**Kick-off: display and keypad board for the recirculating chiller**

Our chillers hold chip-making tools at temperature. Operators need to read temperature, flow and alarms and step through menus at the chiller itself. We need the display and keypad circuit board that goes behind its front panel. The existing controller does all the thinking.

**Functions:** four lines of 16 lit characters, seven keys, three state lamps (two orange, one green) and an alarm beep.

**Fit**
- Room: 110 x 165 mm and 32 mm deep, all without the plugs. Mass under 150 g, because the panel is hinged.
- The panel has M3 posts behind it on an 85 x 140 mm rectangle. Its drawing is still open, including the post length.
- One flat printed film covers the front. Key tips, lamps and display face must lie within 2 mm of one level.
- Key centres at least 13 mm apart, for gloved fingers.
- Two cables arrive from behind: a 40-way ribbon socket to IEC 60603-13 (2.54 mm pitch, about 60 N to plug in) and a two-way locking VH plug (3.96 mm pitch). Each brings 5 V. Total draw under 300 mA.

**Use**
- A clear click at 1 to 2.5 N and under 0.5 mm of travel.
- The board gives no more than 0.5 mm under a firm 10 N press on any key, and survives a 25 N jab.
- Wiping the film may put 20 N on the display.
- With the two-way plug left off, no key may read as pressed.
- 5 to 45 °C, not condensing.
- Service resets the contrast with a small screwdriver, and changes a faulty board whole.

**Making it:** 3,000 a year. This is a mid-priced industrial product: reliability comes first, but we won't pay for anything the operator can't use. We are an electronics assembler with a small turning shop. There is no money for moulds, and bench handwork must stay under 10 minutes a board.

**Design reasoning**

## What the film and the fingers ask for

The film makes this a problem of heights. Switches, lamps and a display of very different depths must finish within 2 mm of one level. The loads come from both sides:

- Keys push the board away from the panel: 10 N in use, 25 N in a jab.
- The ribbon plug pushes it toward the panel with 60 N, near one long edge.
- Wiping puts up to 20 N on the display.

## One board, with everything brought up to the film

| Choice | Options | Verdict |
|---|---|---|
| Display | On the panel, with its own cable | Another cable and set of fixings; no longer a simple whole-board swap |
| | **Above the main board, on posts** | One unit to change |
| Keys | Low switches with loose plungers | 21,000 extra plungers a year, and no mould money |
| | **Switches with long stems** | Bought complete |
| Lamps | Standing on free leads | Height and lean depend on the assembler |
| | **Lamps on bought spacers** | Height set by the part |
| Cable headers | On the front | Cables trapped between board and panel |
| | **Underneath** | Plugs are reached from behind; the headers need hand soldering |

Heights above the main board's upper face:

- Key tip: 17 mm.
- Lamp: 8.5 spacer + 8 lens = 16.5 mm.
- Display face: 5 post + 1.6 board + 9.5 bezel = 16.1 mm.

The spread is 0.9 mm.

The 5 mm under the display clears its twisted bezel tabs, which hang 2.5 mm below its board. The capacitor (11.5 mm tall), trimmer (8 mm) and sounder (7.5 mm) don't fit there, so they stand outside the display's outline.

The board is 100 x 150 x 1.6 mm. Its corner holes are 4 mm for M3, 5 mm from the left edge and 10 mm from the right. The closest keys are 15 mm apart, centre to centre.

## Why four screws are not enough

Take the whole 100 mm width as a beam pinned at the end screws, 140 mm apart: I = 100 × 1.6³ / 12 = 34 mm⁴, with E about 22 GPa. Sag under a load is F a² b² / (3 E I L).

- 10 N on the top right-hand key (a = 57, b = 83 mm): 0.7 mm.
- 60 N at the ribbon header's centre (a = 34, b = 106 mm): 2.5 mm.

Both loads sit near a long edge, so the board also twists and the true figures are worse. The key alone breaks the 0.5 mm limit.

| Remedy | Result |
|---|---|
| 2.4 mm board | Adds about 22 g, for 152 g in all; leaves only 0.6 mm of ribbon pin showing for solder |
| 1 mm steel backing plate | Adds about 118 g |
| **Two more panel posts** | Two holes and two screws |

The panel drawing is open, so I ask for two more posts. One is 9.7 mm from the ribbon header's centre line, level with its middle. The other lies between the upper two right-hand keys, 11 to 12 mm from each. All six posts must hold the board's upper face 17 mm behind the film, plus the height tolerances, so that the film never holds a key down. The panel's thickness then fixes their length.

The softest key is now the front one in the middle column. Treating the front 50 mm of board as a beam pinned at the two front screws (a = 55, b = 30, L = 85 mm) gives about 0.3 mm at 10 N. A 25 N jab there bends the board to M / Z = 485 / 21 = 23 MPa, which is low for FR4.

## Holding the display without screws

Threaded spacers would need four spacers and eight screws a board, or 24,000 screws a year. Since a faulty board is changed whole, the display needn't come off in the field. Four turned posts are soldered into both boards instead.

Each post is 3.2 mm across with a 2.2 mm spigot at each end. The main board's holes are 2.3 mm, to limit how far the posts can lean before soldering. The display's own 2.5 mm holes leave 0.3 mm of play for dropping it onto four fixed posts. If one post takes the whole 20 N, its shoulder presses on the display board at 20 / (π/4 × (3.2² − 2.5²)) = 6.4 MPa.

A 16-way pin strip carries the signals.

## Two feeds, kept apart

The ribbon's 5 V feeds the display logic, key pull-ups, lamps and sounder. The two-way plug feeds only the backlight, through a 1 A fuse. If it is left off, the display goes dark but the key pull-ups keep their 5 V.

The 4.7 ohm resistor senses the backlight current for a small transistor limiter: 0.6 V / 4.7 ohm = 0.13 A. The limiter, pull-ups and other chip parts aren't in the model yet; they must be set out with the tracks in the board's circuit layout. The contrast trimmer faces the board's far edge, where a screwdriver reaches it. It starts a tenth of the way round, 22 of 220 degrees, for 0.5 V.

## Made here and bought in

| Piece | Material | Process | What it asks of the shape |
|---|---|---|---|
| Main board | FR4, two copper layers | Drilled, plated, etched, masked, routed | Holes slightly larger than the leads; chip parts on the underside only |
| Display post, 4 | Brass C360, tinned over nickel | Turned from bar, tumbled, barrel plated | Both shoulders in one chucking; both ends alike |
| Key switch, 7 | PA6, acetal stem, stainless cover, brass contacts | Bought, 1.6 N | 6 x 6 mm body, four legs |
| Lamp, 3, and spacer, 3 | Epoxy; PA66 | Bought | Leads at 2.54 mm |
| Display module | Epoxy board, steel bezel, glass | Bought | Holes on 82 x 55 mm |
| Pin strip, ribbon header | PBT-GF30, gilt brass | Bought | 1.0 mm holes |
| Power header | PA6, tinned brass | Bought | 1.7 mm holes; mouth at the keypad edge |
| Trimmer, resistor, fuse, capacitor, sounder | Catalogue parts | Bought | Their own lead patterns |

The spacer's web is 2.1 mm and the gap between the lamp's leads is 2.04 mm. The leads therefore grip the spacer while the lamp is inserted.

Sites for a 16-pin chip and a five-way connector stay empty.

## One wave, then the iron

1. Glue the chip parts to the underside.
2. Insert the resistor, fuse, sounder, trimmer and capacitor, then the switches.
3. Push a spacer onto each lamp and insert both. Add the posts and pin strip.
4. Close a pallet whose lid holds lamps, posts and strip square. Mask the empty holes and wave solder: 65 lead and post joints in one pass.
5. Fit both headers from below and solder their 42 pins from above.
6. Lower the display onto the posts and pins. Solder the 4 posts, then the 16 pins.
7. Test every key, lamp and character, and set the contrast.

The upper face over the ribbon pins is left clear for the iron.

## Check against the brief

| Target | Verdict |
|---|---|
| Characters, keys, lamps, beep | Met: 16 x 4, seven, three, one sounder |
| 110 x 165 x 32 mm | Met: 100 x 150 x 27.7 mm |
| Under 150 g | Met: about 130 g |
| M3 posts on 85 x 140 mm | Four holes match; the two added posts await the buyer's answer |
| Front within 2 mm | Met: 0.9 mm |
| Key centres 13 mm apart | Met: 15 mm at the closest |
| Both cables | Met: 40-way and two-way VH headers, facing the rear and the keypad edge |
| 60 N plugging force | To be tested: measure board strain beside the header |
| Under 300 mA | Estimated, to be measured: backlight 140 at its full rating + lamps 3 × 20 + 40 allowed for logic, pull-ups and sounder = 240 mA |
| Click at 1 to 2.5 N, under 0.5 mm | Met at the switch: 1.6 N, 0.25 mm; feel through the film to be tested |
| 0.5 mm sag at 10 N | About 0.3 mm estimated; to be tested |
| 25 N jab | Switches take 30 N and board stress is low; solder joints to be tested |
| 20 N on the display | Post seats are lightly loaded; the assembly is to be tested |
| No false key with the two-way plug off | Planned through the ribbon-fed pull-ups; circuit to be drawn, then tested |
| 5 to 45 °C | Not shown: the board is specified for 0 to 50 °C, but the display's rating must be confirmed for 45 °C plus its backlight's heat |
| Contrast in place, whole-board change | Met: edge-facing trimmer; two plugs and six screws |
| 3,000 a year without moulds | Met: no moulded piece of our own |
| Handwork under 10 minutes | 62 joints at about 4 s is 4 minutes; fitting is to be timed |
| Mid-priced, nothing the operator can't use | Not costed: price the parts list before release, and drop the empty sites' 26 holes unless the buyer has a use for them |

**Trade-offs, and one open point**
- Open: without the two extra panel posts, the board is too soft. The buyer must agree to them, or the board needs another stiffener within the 150 g.
- A failed display means unsoldering 20 joints at the bench.
- A lost backlight feed leaves the text unlit.

design.py (build123d, millimetres) builds the pieces and their assembly, and ends with product, the parts list, where each made piece names the folder of its shop programs. Its other words: bodies: what moves as one, the first standing still; joins: how the copies of a body hold; joints: a tree, each at 0 in the pose drawn; holds_by: the pair that keeps a setting, or hand, or load; stops: copies that meet at the end of a range; order: each copy with the way it comes from, and how far; show: about six seconds of the product at work; stands: false if it is held, hung or bolted down; mounted: what a wall, door or bench holds; part_of: the larger machine; in_place: wound, tied or threaded where it sits; yearly: how many are made in a year; spec: the ratings, loads, sizes and flows of such a product.

FILE: design.py
"""Front-panel display and keypad board of a recirculating chiller."""
from build123d import *


UP = (Align.CENTER, Align.CENTER, Align.MIN)


def grid(dx, dy, nx, ny, at=(0, 0)):
    return [(at[0] + (i - (nx - 1) / 2) * dx, at[1] + (j - (ny - 1) / 2) * dy) for j in range(ny) for i in range(nx)]


# Main board; places on it are x from its centre line and y from the keypad edge
BOARD_W, BOARD_L, BOARD_T = 100, 150, 1.6
MOUNT_D, MOUNT_X, MOUNT_Y, MOUNT_EDGE = 4, 85, 140, 5  # take the chiller's M3 screws
MOUNTS = grid(MOUNT_X, MOUNT_Y, 2, 2, (MOUNT_EDGE + (MOUNT_X - BOARD_W) / 2, BOARD_L / 2))
PITCH, PIN, PIN_HOLE, PIN_H, PIN_TAIL = 2.54, 0.64, 1.0, 8.54, 3  # square header pins
LEAD, LEAD_HOLE, TAIL = 0.5, 0.8, 2.8  # wire leads, and their trimmed length from a part's seat
SOLDER_D, POWER_SOLDER_D, SOLDER_H, BEAD_D, BEAD_H = 1.7, 2.6, 1.1, 1.3, 0.5

# Keys
KEYS = grid(0, 15, 1, 2, (-31.5, 17.5)) + grid(0, 15, 1, 2, (10, 17.5)) + grid(0, 22.5, 1, 3, (41.5, 39.5))
KEY_W, KEY_BODY_H, KEY_H, KEY_TRAVEL = 6, 3.5, 17, 0.25
KEY_COVER_W, KEY_COVER_T, KEY_PEG_D, KEY_PEG_H, KEY_PEG_PITCH = 5.8, 0.3, 1.2, 0.3, 4.2
KEY_FOOT, KEY_FOOT_H, KEY_DIMPLE_D, KEY_DIMPLE_Z = 0.6, 0.2, 0.7, 2.1
STEM_D, STEM_TIP_D, STEM_SUNK, STEM_BORE = 3.5, 3, 0.8, 3.7
KEY_LEG_X, KEY_LEG_Y, KEY_LEG_W, KEY_LEG_T, KEY_LEG_L, KEY_LEG_Z = 6.5, 4.5, 0.7, 0.3, 3.5, 1.2
KEY_PINS = grid(KEY_LEG_X, KEY_LEG_Y, 2, 2)

# Lamps and their spacers
LAMPS = grid(0, 12.5, 1, 3, (-17.7, 55.5))
LAMP_D, LAMP_TIP_D, LAMP_H, LAMP_RIM_D, LAMP_RIM_H = 5, 4.4, 8, 5.6, 1.2
LAMP_PINS = grid(0, PITCH, 1, 2)
SPACER_D, SPACER_H, SPACER_GROOVE = 5.3, 8.5, 1
SPACER_WEB = 2.1  # springs the leads apart, which keeps the spacer on them

# Display module, 16 x 4 characters
LCD_AT, LCD_W, LCD_L, LCD_T, LCD_CORNER = (0, 108), 87, 60, 1.6, 1
LCD_HOLES_X, LCD_HOLES_Y = 82, 55
BEZEL_W, BEZEL_L, BEZEL_H, BEZEL_T, BEZEL_R = 78, 41, 9.5, 0.5, 0.9
BEZEL_RELIEF, BEZEL_LIP = 2, 2.7  # open corners, short right wall
NOTCH, NOTCH_PITCH = 2.2, 50
TAB_W, TAB_NECK, TAB_H, TAB_TWIST, TAB_PITCH = 3.5, 1.5, 2.5, 30, 31
TABS = grid(TAB_PITCH, BEZEL_L - BEZEL_T, 3, 2)
THERMISTOR_AT, THERMISTOR = (13, 22), (1.6, 0.8, 0.5)  # chip part beside the bezel
VIEW_W, VIEW_L, GLASS_W, GLASS_L, GLASS_T = 62, 26, 74, 37.5, 2.8
GUIDE_L, GUIDE_GAP, ZEBRA_T = 34, 0.4, 2.5  # light guide between two contact strips
CHARACTER, CHARACTERS = (2.95, 4.75), (3.55, 5.35, 16, 4)
CHIP_D, CHIP_H, CHIP_PITCH = 12, 1.2, 35  # controller and driver under epoxy

# Display posts and pin strip
POSTS = grid(LCD_HOLES_X, LCD_HOLES_Y, 2, 2, LCD_AT)
POST_D, POST_H, POST_PAD = 3.2, 5, 4.2
SPIGOT_D, SPIGOT_L, SPIGOT_CHAMFER = 2.2, 2.4, 0.3
POST_SEAT, POST_HOLE = 2.3, 2.5  # a close seat in the main board, and the display's own hole
STRIP_WAYS, STRIP_X = 16, -14.5
STRIP_SEAT = PIN - 0.04  # grips the pin
STRIP_AT = (LCD_AT[0] + STRIP_X, LCD_AT[1] + LCD_HOLES_Y / 2)
STRIP_PINS = grid(PITCH, 0, STRIP_WAYS, 1)

# Ribbon header: takes a 40-way socket to IEC 60603-13
RIBBON_AT, RIBBON_W, RIBBON_L, RIBBON_H = (-43.7, 39), 8.9, 58.4, 9.1
RIBBON_KEY, RIBBON_SLOT, RIBBON_SLOT_PITCH = 4.5, 3, 43
RIBBON_WALL, RIBBON_DEPTH = 1.2, 6.5
RIBBON_PINS = grid(PITCH, PITCH, 2, 20)

# Two more screw holes, where the board is pushed: beside the ribbon header and between the right-hand keys
SUPPORTS = [(-34, RIBBON_AT[1]), (MOUNTS[1][0], 51)]

# Power header: takes a two-way VH plug, 3.96 pitch
POWER_AT, POWER_PINS, POWER_PIN, POWER_HOLE = (25, 15.5), grid(3.96, 0, 2, 1), 1.14, 1.7
POWER_W, POWER_T, POWER_H, POWER_SETBACK = 7.9, 3.2, 7.2, 4
POWER_AXIS, POWER_REACH, POWER_TAIL = 4.9, 14.9, 3.7
RAMP_W, RAMP_T, RAMP_REACH, RAMP_TOP = 5.7, 0.9, 13.4, 8.5

# Contrast trimmer
TRIMMER_AT, TRIMMER_W, TRIMMER_L, TRIMMER_H = (27.5, 142.4), 7, 5.6, 8
ROTOR_D, ROTOR_Z, CROSS_L, CROSS_W = 3.4, 4.7, 2.6, 0.6
TICKS, TICK_STEP, TICK_R = 9, 27.5, 2.5
TRIMMER_DIMPLE, TRIMMER_NICK_Z, TRIMMER_SEAM_Z = (2.5, 2), 3, 1.1
ROTOR_L, ROTOR_TURN, ROTOR_SET = 2, 220, 22  # set a tenth off its ground end, for 0.5 V on the contrast pin
TRIMMER_PINS = [(-PITCH, PITCH / 2), (0, -PITCH / 2), (PITCH, PITCH / 2)]
FOOT_H = 0.4  # under trimmer and sounder

# Resistor, fuse, capacitor and sounder
RESISTOR_AT, RESISTOR_D, RESISTOR_L, RESISTOR_Z, RESISTOR_SPAN = (12.6, 145), 1.8, 3.3, 1.1, 4 * PITCH
FUSE_AT, FUSE_D, FUSE_L, FUSE_CAP_D, FUSE_CAP_L, FUSE_SPAN = (31.3, 33.5), 4.8, 16, 5.4, 4, 8 * PITCH
FUSE_LEAD, FUSE_Z = 0.7, 3.1  # the live caps stand clear of the board
ENDS = (0, 180)
CAN_AT, CAN_D, CAN_H, CAN_GROOVE_Z = (-44.4, 72), 8, 11.5, 2.5
CAN_PINS = grid(3.5, 0, 2, 1)
SOUNDER_AT, SOUNDER_H, SOUNDER_FOOT = (5.3, 70), 7.5, 2.6
SOUNDER_W, SOUNDER_PORT, SOUNDER_PINS = 13, 2, grid(3 * PITCH, 0, 2, 1)

# Sites left empty: a 16-pin chip, and a five-way connector of either pitch
SPARE_CHIP_AT, SPARE_CHIP_PINS = (-10.7, 24.8), grid(PITCH, 3 * PITCH, 8, 2)
SPARE_WIDE_AT, SPARE_WIDE_PINS = (-8, 14.3), grid(3.96, 0, 5, 1)
SPARE_FINE_AT, SPARE_FINE_PINS = (-8, 10), grid(2.5, 0, 5, 1)

# Lead holes: places, pins about each place, drill
SITES = {
    "key": (KEYS, KEY_PINS, PIN_HOLE),
    "lamp": (LAMPS, LAMP_PINS, LEAD_HOLE),
    "post": (POSTS, [(0, 0)], POST_SEAT),
    "strip": ([STRIP_AT], STRIP_PINS, PIN_HOLE),
    "ribbon": ([RIBBON_AT], RIBBON_PINS, PIN_HOLE),
    "power": ([POWER_AT], POWER_PINS, POWER_HOLE),
    "trimmer": ([TRIMMER_AT], TRIMMER_PINS, LEAD_HOLE),
    "resistor": ([RESISTOR_AT], grid(RESISTOR_SPAN, 0, 2, 1), LEAD_HOLE),
    "fuse": ([FUSE_AT], grid(0, FUSE_SPAN, 1, 2), PIN_HOLE),
    "can": ([CAN_AT], CAN_PINS, LEAD_HOLE),
    "sounder": ([SOUNDER_AT], SOUNDER_PINS, LEAD_HOLE),
    "spare chip": ([SPARE_CHIP_AT], SPARE_CHIP_PINS, LEAD_HOLE),
    "spare wide": ([SPARE_WIDE_AT], SPARE_WIDE_PINS, POWER_HOLE),
    "spare fine": ([SPARE_FINE_AT], SPARE_FINE_PINS, PIN_HOLE),
}

UNDER_Z = RIBBON_H
TOP_Z = UNDER_Z + BOARD_T
LCD_Z = TOP_Z + POST_H + LCD_T


def holes(*names):
    return [(x + dx, y + dy) for name in names for x, y in SITES[name][0] for dx, dy in SITES[name][1]]


def leads(pins, top=0):
    with BuildPart() as wires:
        with Locations(*[(x, y, -TAIL) for x, y in pins]):
            Cylinder(LEAD / 2, TAIL + top, align=UP)
    return wires.part


def axial_lead(d, body, span, height, bend):
    """A wire that leaves a body along x and bends down into the board."""
    with BuildPart() as wire:
        with BuildLine(Plane.XZ):
            FilletPolyline((body / 2, height), (span / 2, height), (span / 2, -TAIL), radius=bend)
        with BuildSketch(Plane.YZ.offset(body / 2)):
            with Locations((0, height)):
                Circle(d / 2)
        sweep()
    return wire.part


def make_main_board():
    with BuildPart() as board:
        with BuildSketch():
            Rectangle(BOARD_W, BOARD_L, align=(Align.CENTER, Align.MIN))
            with Locations(*MOUNTS, *SUPPORTS):
                Circle(MOUNT_D / 2, mode=Mode.SUBTRACT)
            for places, pins, drill in SITES.values():
                with Locations(*places), Locations(*pins):
                    Circle(drill / 2, mode=Mode.SUBTRACT)
        extrude(amount=BOARD_T)
    return board.part


def make_display_post():
    with BuildPart() as post:
        with Locations((0, 0, -SPIGOT_L)):
            Cylinder(SPIGOT_D / 2, POST_H + 2 * SPIGOT_L, align=UP)
        chamfer(post.edges().filter_by(GeomType.CIRCLE), SPIGOT_CHAMFER)
        Cylinder(POST_D / 2, POST_H, align=UP)
    return post.part


def make_lamp_spacer():
    with BuildPart() as spacer:
        with BuildSketch():
            Circle(SPACER_D / 2)
            with GridLocations(0, SPACER_WEB + SPACER_D, 1, 2):  # a groove for each lead
                RectangleRounded(SPACER_GROOVE, SPACER_D, 0.4, mode=Mode.SUBTRACT)
        extrude(amount=SPACER_H)
    return spacer.part


def make_lamp():
    shoulder = LAMP_H - LAMP_TIP_D / 2
    with BuildPart() as lamp:
        with BuildSketch(Plane.XZ):
            with BuildLine():
                Polyline((0, LAMP_H), (0, 0), (LAMP_RIM_D / 2, 0), (LAMP_RIM_D / 2, LAMP_RIM_H),
                         (LAMP_D / 2, LAMP_RIM_H), (LAMP_TIP_D / 2, shoulder))
                CenterArc((0, shoulder), LAMP_TIP_D / 2, 0, 90)
            make_face()
        revolve(axis=Axis.Z)
        with Locations((0, 0, -SPACER_H)):
            add(leads(LAMP_PINS, SPACER_H))
    return lamp.part


def make_key_contacts():
    with BuildPart() as strips:
        with Locations((0, 0, KEY_LEG_Z)), GridLocations(0, KEY_LEG_Y, 1, 2):
            Box(KEY_LEG_X + KEY_LEG_T, KEY_LEG_W, KEY_LEG_T)  # each contact runs through to two legs
        with Locations((0, 0, -KEY_LEG_L)), Locations(*KEY_PINS):
            Box(KEY_LEG_T, KEY_LEG_W, KEY_LEG_L + KEY_LEG_Z, align=UP)
    return strips.part


def make_key_cover():
    with BuildPart() as cover:
        with BuildSketch(Plane.XY.offset(KEY_BODY_H)):
            RectangleRounded(KEY_COVER_W, KEY_COVER_W, 0.2)
            Circle(STEM_BORE / 2, mode=Mode.SUBTRACT)
            with GridLocations(KEY_PEG_PITCH, KEY_PEG_PITCH, 2, 2):
                Circle(KEY_PEG_D / 2, mode=Mode.SUBTRACT)
        extrude(amount=-KEY_COVER_T)
    return cover.part


def make_key_switch():
    with BuildPart() as switch:
        Box(KEY_W, KEY_W, KEY_BODY_H - KEY_COVER_T, align=UP)
        fillet(switch.edges().filter_by(Axis.Z), 0.2)
        with GridLocations(KEY_PEG_PITCH, KEY_PEG_PITCH, 2, 2):
            Cylinder(KEY_PEG_D / 2, KEY_BODY_H + KEY_PEG_H, align=UP)  # pegs, staked over the cover
        Box(KEY_W - 2 * KEY_FOOT, KEY_W, KEY_FOOT_H, align=UP, mode=Mode.SUBTRACT)
        with Locations((0, 0, KEY_BODY_H)):
            Hole(STEM_BORE / 2, STEM_SUNK + KEY_TRAVEL)
        with Locations((0, -KEY_W / 2, KEY_DIMPLE_Z)), GridLocations(KEY_PEG_PITCH, 0, 2, 1):
            Cylinder(KEY_DIMPLE_D / 2, 0.3, rotation=(90, 0, 0), mode=Mode.SUBTRACT)
        add(make_key_contacts(), mode=Mode.SUBTRACT)
    return switch.part


def make_key_stem():
    with BuildPart() as stem:
        with Locations((0, 0, KEY_BODY_H - STEM_SUNK)):
            Cone(STEM_D / 2, STEM_TIP_D / 2, KEY_H - KEY_BODY_H + STEM_SUNK, align=UP)
        fillet(stem.edges().sort_by(Axis.Z)[-1], 0.2)
    return stem.part


def make_display_board():
    with BuildPart() as board:
        with BuildSketch():
            RectangleRounded(LCD_W, LCD_L, LCD_CORNER)
            with GridLocations(LCD_HOLES_X, LCD_HOLES_Y, 2, 2):
                Circle(POST_HOLE / 2, mode=Mode.SUBTRACT)
            with Locations((STRIP_X, LCD_HOLES_Y / 2)), Locations(*STRIP_PINS):
                Circle(PIN_HOLE / 2, mode=Mode.SUBTRACT)
            with Locations(*TABS):
                Rectangle(TAB_NECK, BEZEL_T, mode=Mode.SUBTRACT)
        extrude(amount=-LCD_T)
    return board.part


def make_display_bezel():
    with BuildPart() as bezel:
        Box(BEZEL_W, BEZEL_L, BEZEL_H, align=UP)
        fillet(bezel.edges().group_by(Axis.Z)[-1], BEZEL_R)
        offset(amount=-BEZEL_T, openings=bezel.faces().sort_by(Axis.Z)[0])
        with GridLocations(BEZEL_W, BEZEL_L, 2, 2):  # open corners between the folded walls
            Box(2 * BEZEL_RELIEF, 2 * BEZEL_RELIEF, BEZEL_H, align=UP, mode=Mode.SUBTRACT)
        with Locations((BEZEL_W / 2, 0)):  # the right wall is only a lip
            Box(2 * BEZEL_RELIEF, BEZEL_L, BEZEL_H - BEZEL_LIP, align=UP, mode=Mode.SUBTRACT)
        with Locations((0, 0, BEZEL_H)):
            Box(VIEW_W, VIEW_L, BEZEL_H, mode=Mode.SUBTRACT)
        with BuildSketch(Plane.XZ.offset(BEZEL_L / 2), Plane.XZ.offset(-BEZEL_L / 2)):
            with Locations((0, BEZEL_H)), GridLocations(NOTCH_PITCH, 0, 2, 1):
                RectangleRounded(NOTCH, 2 * NOTCH, BEZEL_T)
        extrude(amount=NOTCH / 2, both=True, mode=Mode.SUBTRACT)
        with Locations((0, 0, -LCD_T)), Locations(*TABS):
            Box(TAB_NECK, BEZEL_T, LCD_T, align=UP)
        with Locations((0, 0, -LCD_T - TAB_H)), Locations(*TABS):  # twisted behind the board
            Box(TAB_W, BEZEL_T, TAB_H, rotation=(0, 0, TAB_TWIST), align=UP)
        fillet(bezel.edges().group_by(Axis.Z)[0].filter_by(lambda e: e.length < 2 * BEZEL_T), TAB_H / 2)
    return bezel.part


def make_display_screen():
    with BuildPart() as screen:  # light guide and glass
        with Locations((0, 0, GUIDE_GAP)):
            Box(GLASS_W, GUIDE_L, BEZEL_H - BEZEL_T - GUIDE_GAP, align=UP)
        with Locations((0, 0, BEZEL_H - BEZEL_T - GLASS_T)):
            Box(GLASS_W, GLASS_L, GLASS_T, align=UP)
        with Locations((0, 0, BEZEL_H - BEZEL_T)), GridLocations(*CHARACTERS):
            Box(*CHARACTER, 0.1, align=UP)
    return screen.part


def make_display_contacts():
    with BuildPart() as strips:  # conductive elastomer between glass and board
        with GridLocations(0, GUIDE_L + ZEBRA_T, 1, 2):
            Box(GLASS_W, ZEBRA_T, BEZEL_H - BEZEL_T, align=UP)
        add(make_display_screen(), mode=Mode.SUBTRACT)
    return strips.part


def make_display_chips():
    with BuildPart() as chips:
        with Locations((0, 0, -LCD_T - CHIP_H)), GridLocations(CHIP_PITCH, 0, 2, 1):
            Cylinder(CHIP_D / 2, CHIP_H, align=UP)
        fillet(chips.edges().group_by(Axis.Z)[0], 1)
        with Locations(THERMISTOR_AT):
            Box(*THERMISTOR, align=UP)
    return chips.part


def make_header_pin():
    with BuildPart() as pin:
        with Locations((0, 0, -PIN_TAIL)):
            Box(PIN, PIN, PIN_TAIL + PIN_H, align=UP)
        chamfer(pin.edges().filter_by(Plane.XY), PIN / 4)
    return pin.part


def make_strip_bar():
    with BuildPart() as bar:
        Box(STRIP_WAYS * PITCH, PITCH, PITCH, align=UP)
        with GridLocations(PITCH, PITCH, STRIP_WAYS + 1, 2):  # where the strip snaps
            Box(0.5, 0.5, PITCH, rotation=(0, 0, 45), align=UP, mode=Mode.SUBTRACT)
        with Locations(*STRIP_PINS):
            Box(STRIP_SEAT, STRIP_SEAT, PITCH, align=UP, mode=Mode.SUBTRACT)
    return bar.part


def make_ribbon_header():
    with BuildPart() as shroud:
        Box(RIBBON_W, RIBBON_L, RIBBON_H, align=UP)
        with BuildSketch(Plane.XY.offset(RIBBON_H)):
            Rectangle(RIBBON_W - 2 * RIBBON_WALL, RIBBON_L - 2 * RIBBON_WALL)
            with Locations((-RIBBON_W / 2, 0)):  # keyways against a reversed plug
                Rectangle(RIBBON_W, RIBBON_KEY)
                with GridLocations(0, RIBBON_SLOT_PITCH, 1, 2):
                    Rectangle(RIBBON_W, RIBBON_SLOT)
        extrude(amount=-RIBBON_DEPTH, mode=Mode.SUBTRACT)
        with Locations(*RIBBON_PINS):
            add(make_header_pin(), mode=Mode.SUBTRACT)
    return shroud.part


def make_power_pin():
    with BuildPart() as pin:
        with BuildLine(Plane.YZ):
            FilletPolyline((0, -POWER_TAIL), (0, POWER_AXIS), (-POWER_REACH, POWER_AXIS), radius=POWER_PIN)
        with BuildSketch(Plane.XY.offset(-POWER_TAIL)):
            Rectangle(POWER_PIN, POWER_PIN)
        sweep()
        chamfer(pin.edges().group_by(Axis.Y)[0] + pin.edges().group_by(Axis.Z)[0], POWER_PIN / 4)
    return pin.part


def make_power_header():
    root, tip, low = -POWER_SETBACK, -RAMP_REACH, POWER_H - 0.3
    with BuildPart() as wafer:
        with Locations((0, root - POWER_T / 2)):
            Box(POWER_W, POWER_T, POWER_H, align=UP)
        with BuildSketch(Plane.YZ):  # the ramp that the plug's latch rides over
            Polygon((tip, low), (root, low), (root, low + RAMP_T), (tip + 2.5, low + RAMP_T), (tip + 2.5, RAMP_TOP),
                    (tip + 1.5, RAMP_TOP), (tip, low + RAMP_T), align=None)
        extrude(amount=RAMP_W / 2, both=True)
        with Locations(*POWER_PINS):
            add(make_power_pin(), mode=Mode.SUBTRACT)
    return wafer.part


def make_trimmer():
    dial = Plane((0, TRIMMER_L / 2, ROTOR_Z), x_dir=(0, 0, 1), z_dir=(0, 1, 0))
    with BuildPart() as case:
        Box(TRIMMER_W, TRIMMER_L, TRIMMER_H, align=UP)
        fillet(case.edges().filter_by(Axis.Y).group_by(Axis.Z)[-1], 0.3)
        Box(TRIMMER_W - 1, TRIMMER_L, FOOT_H, align=UP, mode=Mode.SUBTRACT)
        with Locations((0, TRIMMER_L / 2, TRIMMER_H)), GridLocations(TRIMMER_W, 0, 2, 1):
            Box(1, 2, 3.6, mode=Mode.SUBTRACT)  # corner steps
        with Locations((0, TRIMMER_L / 2, TRIMMER_NICK_Z)), GridLocations(TRIMMER_W, 0, 2, 1):
            Box(0.8, 2, 0.3, mode=Mode.SUBTRACT)
        with Locations((0, TRIMMER_L / 2, TRIMMER_SEAM_Z)):
            Box(TRIMMER_W - 1.5, 0.3, 0.15, mode=Mode.SUBTRACT)
        with Locations(dial):
            with Locations(TRIMMER_DIMPLE):
                Hole(0.35, 0.15)
            CounterBoreHole(ROTOR_D / 2 + 0.05, ROTOR_D / 2 + 0.25, 0.2, ROTOR_L)
            with PolarLocations(TICK_R, TICKS, -TICK_STEP * (TICKS - 1) / 2, TICK_STEP * TICKS):
                Box(0.8, 0.2, 0.3, mode=Mode.SUBTRACT)
        add(leads(TRIMMER_PINS, FOOT_H))
    return case.part


def make_trimmer_rotor():
    with BuildPart() as rotor:
        with Locations((0, 0, -ROTOR_L)):
            Cylinder(ROTOR_D / 2, ROTOR_L, align=UP)
        for angle in (-45, 45):
            Box(CROSS_L, CROSS_W, ROTOR_L, rotation=(0, 0, angle), mode=Mode.SUBTRACT)
    return rotor.part


def make_resistor():
    with BuildPart() as body:
        with Locations((0, 0, RESISTOR_Z)):
            with GridLocations(2 * RESISTOR_L / 3, 0, 2, 1):  # lacquered end caps
                Cylinder(RESISTOR_D / 2, RESISTOR_L / 3, rotation=(0, 90, 0))
            fillet(body.edges().filter_by(GeomType.CIRCLE), 0.4)
            Cylinder(RESISTOR_D / 2 - 0.1, 2 * RESISTOR_L / 3, rotation=(0, 90, 0))
    return body.part


def make_resistor_lead():
    return axial_lead(LEAD, RESISTOR_L, RESISTOR_SPAN, RESISTOR_Z, 1.4)


def make_fuse():
    with BuildPart() as tube:
        with Locations((0, 0, FUSE_Z)):
            Cylinder(FUSE_D / 2, FUSE_L - 1, rotation=(0, 90, 0))
    return tube.part


def make_fuse_cap():
    with BuildPart() as cap:
        with Locations(((FUSE_L - FUSE_CAP_L) / 2, 0, FUSE_Z)):
            Cylinder(FUSE_CAP_D / 2, FUSE_CAP_L, rotation=(0, 90, 0))
        fillet(cap.edges().sort_by(Axis.X)[-1], 0.5)
        add(make_fuse(), mode=Mode.SUBTRACT)
        add(axial_lead(FUSE_LEAD, FUSE_L, FUSE_SPAN, FUSE_Z, 1))
    return cap.part


def make_capacitor():
    with BuildPart() as can:
        Cylinder(CAN_D / 2, CAN_H, align=UP)
        fillet(can.edges().filter_by(GeomType.CIRCLE), 0.6)
        with Locations((0, 0, CAN_GROOVE_Z)):  # crimped onto the rubber bung
            Torus(CAN_D / 2 + 0.5, 0.9, mode=Mode.SUBTRACT)
        add(leads(CAN_PINS))
    return can.part


def make_sounder():
    with BuildPart() as case:
        Box(SOUNDER_W, SOUNDER_W, SOUNDER_H, align=UP)
        fillet(case.edges().filter_by(Axis.Z) + case.edges().group_by(Axis.Z)[-1], 0.3)
        Box(SOUNDER_W - 2 * SOUNDER_FOOT, SOUNDER_W, FOOT_H, align=UP, mode=Mode.SUBTRACT)
        with Locations((0, 0, SOUNDER_H)):
            Hole(SOUNDER_PORT / 2, SOUNDER_H / 2)
        add(leads(SOUNDER_PINS, FOOT_H))
    return case.part


def solder_joint(lead, hole, pad=SOLDER_D):
    """Solder that fills a plated hole and stands round the lead's tail in a fillet."""
    with BuildPart() as joint:
        Cone(pad / 2, hole / 2, SOLDER_H, align=UP)
        with Locations((0, 0, -BOARD_T)):
            Cylinder(hole / 2, BOARD_T, align=UP)
        extrude(lead, amount=BOARD_T, both=True, mode=Mode.SUBTRACT)
    return joint.part


def make_pin_solder():
    return solder_joint(Rectangle(PIN, PIN), PIN_HOLE)


def make_power_solder():
    return solder_joint(Rectangle(POWER_PIN, POWER_PIN), POWER_HOLE, POWER_SOLDER_D)


def make_leg_solder():
    return solder_joint(Rectangle(KEY_LEG_T, KEY_LEG_W), PIN_HOLE)


def make_lead_solder():
    return solder_joint(Circle(LEAD / 2), LEAD_HOLE)


def make_fuse_solder():
    return solder_joint(Circle(FUSE_LEAD / 2), PIN_HOLE)


def make_resistor_solder():
    below = make_lead_solder()
    with BuildPart() as joint:
        with Locations((RESISTOR_SPAN / 2, 0)):
            Cone(BEAD_D / 2, LEAD_HOLE / 2, BEAD_H, align=UP)  # wicks up the lead
        add(make_resistor_lead(), mode=Mode.SUBTRACT)
        with Locations((RESISTOR_SPAN / 2, 0, -BOARD_T)):
            add(below, rotation=(0, 180, 0))
    return joint.part


def make_post_solder(hole=POST_HOLE):
    with BuildPart() as cap:
        Cone(POST_PAD / 2, SPIGOT_D / 3, SOLDER_H, align=UP)
        fillet(cap.edges().sort_by(Axis.Z)[-1], 1)
        with Locations((0, 0, -LCD_T)):
            Cylinder(hole / 2, LCD_T, align=UP)
        with Locations((0, 0, -POST_H - LCD_T)):
            add(make_display_post(), mode=Mode.SUBTRACT)
    return cap.part


def make_spigot_solder():
    return make_post_solder(POST_SEAT)


def on_top(at, rise=0, turn=0):
    return Location((*at, TOP_Z + rise), (0, 0, turn))


def underneath(at):
    return Location((*at, UNDER_Z), (0, 180, 0))


ROTOR_AT = (TRIMMER_AT[0], TRIMMER_AT[1] + TRIMMER_L / 2, TOP_Z + ROTOR_Z)
RADIAL_LEADS = holes("lamp", "trimmer", "can", "sounder")

if __name__ == "__main__":
    switch, stem, spacer, lamp = make_key_switch(), make_key_stem(), make_lamp_spacer(), make_lamp()
    post, post_solder, display = make_display_post(), make_post_solder(), Location((*LCD_AT, LCD_Z))
    pin, pin_solder, power_pin, power_solder = make_header_pin(), make_pin_solder(), make_power_pin(), make_power_solder()
    cover, contacts, leg_solder, lead_solder = make_key_cover(), make_key_contacts(), make_leg_solder(), make_lead_solder()
    assembly = Compound(children=[
        Location((0, 0, UNDER_Z)) * make_main_board(),  # Main board-1
        *[on_top(at) * switch for at in KEYS],  # Key switch
        *[on_top(at) * stem for at in KEYS],  # Key stem
        *[on_top(at) * cover for at in KEYS],  # Key cover
        *[on_top(at) * contacts for at in KEYS],  # Key contacts
        *[on_top(at) * spacer for at in LAMPS],  # Lamp spacer
        *[on_top(at, SPACER_H) * lamp for at in LAMPS[::2]],  # Orange LED
        on_top(LAMPS[1], SPACER_H) * lamp,  # Green LED-1
        *[on_top(at) * post for at in POSTS],  # Display post
        display * make_display_board(),  # Display board-1
        display * make_display_bezel(),  # Display bezel-1
        display * make_display_screen(),  # Display screen-1
        display * make_display_contacts(),  # Display contacts-1
        display * make_display_chips(),  # Display chips-1
        on_top(STRIP_AT) * make_strip_bar(),  # Strip bar-1
        *[on_top(STRIP_AT) * Pos(*at) * pin for at in STRIP_PINS],  # Strip pin
        underneath(RIBBON_AT) * make_ribbon_header(),  # Ribbon header-1
        *[underneath(RIBBON_AT) * Pos(*at) * pin for at in RIBBON_PINS],  # Ribbon pin
        underneath(POWER_AT) * make_power_header(),  # Power header-1
        *[underneath(POWER_AT) * Pos(*at) * power_pin for at in POWER_PINS],  # Power pin
        on_top(TRIMMER_AT) * make_trimmer(),  # Trimmer-1
        Location(ROTOR_AT, (-90, 0, 0)) * make_trimmer_rotor(),  # Trimmer rotor-1
        on_top(RESISTOR_AT) * make_resistor(),  # Resistor-1
        *[on_top(RESISTOR_AT, turn=end) * make_resistor_lead() for end in ENDS],  # Resistor lead
        on_top(FUSE_AT, turn=90) * make_fuse(),  # Fuse-1
        *[on_top(FUSE_AT, turn=90 + end) * make_fuse_cap() for end in ENDS],  # Fuse cap
        on_top(CAN_AT) * make_capacitor(),  # Capacitor-1
        on_top(SOUNDER_AT) * make_sounder(),  # Sounder-1
        *[underneath(at) * leg_solder for at in holes("key")],  # Leg solder
        *[underneath(at) * lead_solder for at in RADIAL_LEADS],  # Lead solder
        *[underneath(at) * make_fuse_solder() for at in holes("fuse")],  # Fuse solder
        *[on_top(RESISTOR_AT, turn=end) * make_resistor_solder() for end in ENDS],  # Resistor solder
        *[underneath(at) * pin_solder for at in holes("strip")],  # Tail solder
        *[underneath(at) * make_spigot_solder() for at in POSTS],  # Spigot solder
        *[on_top(POWER_AT) * Pos(-x, y) * power_solder for x, y in POWER_PINS],  # Power solder
        *[on_top(RIBBON_AT) * Pos(-x, y) * pin_solder for x, y in RIBBON_PINS],  # Ribbon solder
        *[Location((*STRIP_AT, LCD_Z)) * Pos(*at) * pin_solder for at in STRIP_PINS],  # Strip solder
        *[Location((*at, LCD_Z)) * post_solder for at in POSTS],  # Post solder
    ])


def copies(name, places):
    return [f"{name}-{n + 1}" for n in range(len(places))]


def unit(sold_as, *parts):
    return {name: {"bought": sold_as, "material": material, "finish": finish, "grams": grams} for name, material, finish, grams in parts}


def put(*names, side=1):
    return {"put": list(names), "from": [0, 0, side], "travel": 25}


def press(key):
    return [{"move": {f"key {key}": travel}, "seconds": 0.3} for travel in (KEY_TRAVEL, 0)]


KEY_NUMBERS = range(1, len(KEYS) + 1)
LEDS = ["Orange LED-1", "Green LED-1", "Orange LED-2"]
PINS = {name: copies(f"{name} pin", pins) for name, pins in (("Strip", STRIP_PINS), ("Ribbon", RIBBON_PINS), ("Power", POWER_PINS))}
FILLETS = {name: copies(f"{name} solder", pins) for name, pins in PINS.items()}
WAVE = [*copies("Leg solder", holes("key")), *copies("Lead solder", RADIAL_LEADS), *copies("Fuse solder", ENDS),
        *copies("Resistor solder", ENDS), *copies("Tail solder", STRIP_PINS), *copies("Spigot solder", POSTS)]
SOLDERED = [*copies("Key contacts", KEYS), *copies("Display post", POSTS), *copies("Resistor lead", ENDS), *copies("Fuse cap", ENDS),
            *LEDS, *PINS["Strip"], *PINS["Ribbon"], *PINS["Power"], "Trimmer-1", "Capacitor-1", "Sounder-1"]

product = {
    "name": "Chiller display and keypad board",
    "yearly": 3000,
    "pieces": {
        "Main board": {"folder": "main_board", "material": "FR4", "finish": "#1fae6a plastic"},  # green solder mask
        "Display post": {"folder": "display_post", "material": "brass C360", "finish": "tin"},
        **unit("tactile switch 6 x 6 x 17, through-hole, 1.6 N",
               ("Key switch", "PA6", "black plastic", 0.13), ("Key stem", "acetal (POM)", "black plastic", 0.17),
               ("Key cover", "stainless steel", "stainless steel", 0.05), ("Key contacts", "brass", "tin", 0.07)),
        **unit("LED 5 mm, tapered lens 8 high, orange, 2 V 20 mA", ("Orange LED", "epoxy", "#f2600c plastic, lit", 0.3)),
        **unit("LED 5 mm, tapered lens 8 high, green, 2.1 V 20 mA", ("Green LED", "epoxy", "#7fe58c plastic, lit", 0.3)),
        **unit("round spacer 5.3 x 8.5 with two lead grooves, 2.54 pitch, nylon 66", ("Lamp spacer", "PA66", "black plastic", 0.18)),
        # the display has pin 1 at 10 from its edge; its backlight pins are apart from its ground
        **unit("character LCD module, 16 x 4, 87 x 60, plated holes 2.5, 5 V, LED backlight 0.7 W",
               ("Display board", "glass-filled epoxy board", "#4fae6c plastic", 15), ("Display bezel", "stainless steel", "chrome", 13),
               ("Display screen", "glass and acrylic light guide", "#9db83c plastic, lit", 35),
               ("Display contacts", "silicone", "dark grey rubber", 3), ("Display chips", "epoxy", "black", 0.5)),
        **unit("pin header 1x16, 2.54 mm pitch, straight",
               ("Strip bar", "PBT-GF30", "black plastic", 0.3), ("Strip pin", "brass", "gold", 0.04)),
        **unit("IDC box header 2x20, 2.54 mm pitch, straight",
               ("Ribbon header", "PBT-GF30", "black plastic", 3.4), ("Ribbon pin", "brass", "gold", 0.04)),
        **unit("VH header 1x2, 3.96 mm pitch, angled",
               ("Power header", "PA6", "white plastic", 0.3), ("Power pin", "brass", "tin", 0.25)),
        **unit("cermet trimmer potentiometer 20 k, 7 mm, side adjust",
               ("Trimmer", "PBT-GF30", "#22329b plastic", 0.6), ("Trimmer rotor", "PA6", "#f0cf45 plastic", 0.03)),
        **unit("film resistor 4R7, 0.4 W, axial",
               ("Resistor", "ceramic", "#dcbf9b paint", 0.05), ("Resistor lead", "copper", "tin", 0.015)),
        **unit("ceramic fuse 5 x 15, 1 A, axial leads", ("Fuse", "ceramic", "white", 0.6), ("Fuse cap", "brass", "nickel", 0.25)),
        **unit("electrolytic capacitor 470 uF 16 V, 8 x 11.5", ("Capacitor", "aluminium", "black plastic", 1)),
        **unit("piezo buzzer 13 x 13 x 7.5, 5 V, 4 kHz", ("Sounder", "PBT-GF30", "#cfcdaa plastic", 1.2)),
        # solder is bought as bar and wire and melted into these joints
        **{f"{name} solder": {"bought": f"solder SAC305, {name.lower()} joint", "material": "tin", "finish": "tin", "grams": grams}
           for name, grams in dict(Leg=0.02, Lead=0.01, Fuse=0.01, Resistor=0.01, Tail=0.01, Spigot=0.05,
                                   Strip=0.01, Ribbon=0.01, Power=0.03, Post=0.05).items()},
    },
    "bodies": {"board": ["Main board-1"], "rotor": ["Trimmer rotor-1"], **{f"stem {n}": [f"Key stem-{n}"] for n in KEY_NUMBERS}},
    "joins": [  # soft solder in plated holes
        *[[name, "Main board-1", "solder"] for name in SOLDERED + WAVE],
        *[[name, "Display board-1", "solder"] for name in (*copies("Display post", POSTS), *PINS["Strip"])],
        *[[name, "Strip bar-1", "press"] for name in PINS["Strip"]],  # as sold
        *[[*both, "solder"] for name in PINS for both in zip(FILLETS[name], PINS[name])],
        *[[*both, "solder"] for both in zip(copies("Post solder", POSTS), copies("Display post", POSTS))],
    ],
    "joints": [  # the dome in each switch returns its stem; the wiper's friction keeps the trimmer set
        *[{"name": f"key {n}", "type": "slide", "on": "board", "moves": f"stem {n}", "at": [*at, TOP_Z + KEY_H],
           "axis": [0, 0, -1], "range": [0, KEY_TRAVEL]} for n, at in zip(KEY_NUMBERS, KEYS)],
        {"name": "contrast", "type": "hinge", "on": "board", "moves": "rotor", "at": ROTOR_AT, "axis": [0, 1, 0],
         "range": [-ROTOR_SET, ROTOR_TURN - ROTOR_SET], "holds_by": ["Trimmer rotor-1", "Trimmer-1"]},
    ],
    # a stem stops on its dome and centre contact going down, and on the cover coming back
    "stops": [{"joint": f"key {n}", "at": KEY_TRAVEL, "between": [f"Key stem-{n}", f"Key switch-{n}"]} for n in KEY_NUMBERS],
    "order": [
        {"put": ["Main board-1"]},
        put("Resistor-1", *copies("Resistor lead", ENDS)), put("Fuse-1", *copies("Fuse cap", ENDS)),
        put("Sounder-1"), put("Trimmer-1", "Trimmer rotor-1"), put("Capacitor-1"),
        *[put(f"Key switch-{n}", f"Key stem-{n}", f"Key cover-{n}", f"Key contacts-{n}") for n in KEY_NUMBERS],
        *[step for n, led in enumerate(LEDS, 1) for step in (
            {"group": f"lamp {n}", "steps": [put(led), put(f"Lamp spacer-{n}", side=-1)]}, put(f"@lamp {n}"))],
        put(*copies("Display post", POSTS)), put("Strip bar-1", *PINS["Strip"]),
        {"put": WAVE, "in_place": "poured"},  # solder wave; the pallet's lid holds lamps, posts and strip down and square
        put("Ribbon header-1", *PINS["Ribbon"], side=-1), put("Power header-1", *PINS["Power"], side=-1),
        {"put": [*FILLETS["Ribbon"], *FILLETS["Power"]], "in_place": "poured"},  # run in with the iron
        put("Display board-1", "Display bezel-1", "Display screen-1", "Display contacts-1", "Display chips-1"),
        {"put": [*copies("Post solder", POSTS), *FILLETS["Strip"]], "in_place": "poured"},  # run in with the iron
    ],
    "show": [*press(1), {"light": True, "seconds": 1}, *[step for n in KEY_NUMBERS[1:] for step in press(n)],
             {"move": {"contrast": ROTOR_TURN / 2}, "seconds": 0.7}, {"move": {"contrast": 0}, "seconds": 0.5}],
    "stands": False,
    "mounted": ["Main board-1"],  # by the chiller's screws in its six holes
    "part_of": "recirculating chiller",
    "spec": {
        "size": [BOARD_W, BOARD_L, TOP_Z + KEY_H], "grams": 130,
        "volts": 5, "watts": 1.2, "range_c": [0, 50], "celsius": [0, 50],
        "mates": [["Main board-1", f"holes {MOUNT_X} x {MOUNT_Y}"], ["Ribbon header-1", "IDC 2x20"], ["Power header-1", "JST VH 2"]],
        "work": [{"drive": f"key {n}", "by": "finger", "out": f"key {n}", "travel": KEY_TRAVEL, "newtons": 1.6} for n in KEY_NUMBERS],
        "loads": [{"joint": f"key {len(KEYS)}", "newtons": 30},  # the most that a switch takes
                  {"joint": "key 3", "newtons": 30},  # where the board gives most
                  {"on": "Ribbon header-1", "newtons": 60, "way": [0, 0, 1]}],  # plugging in the ribbon
    },
}
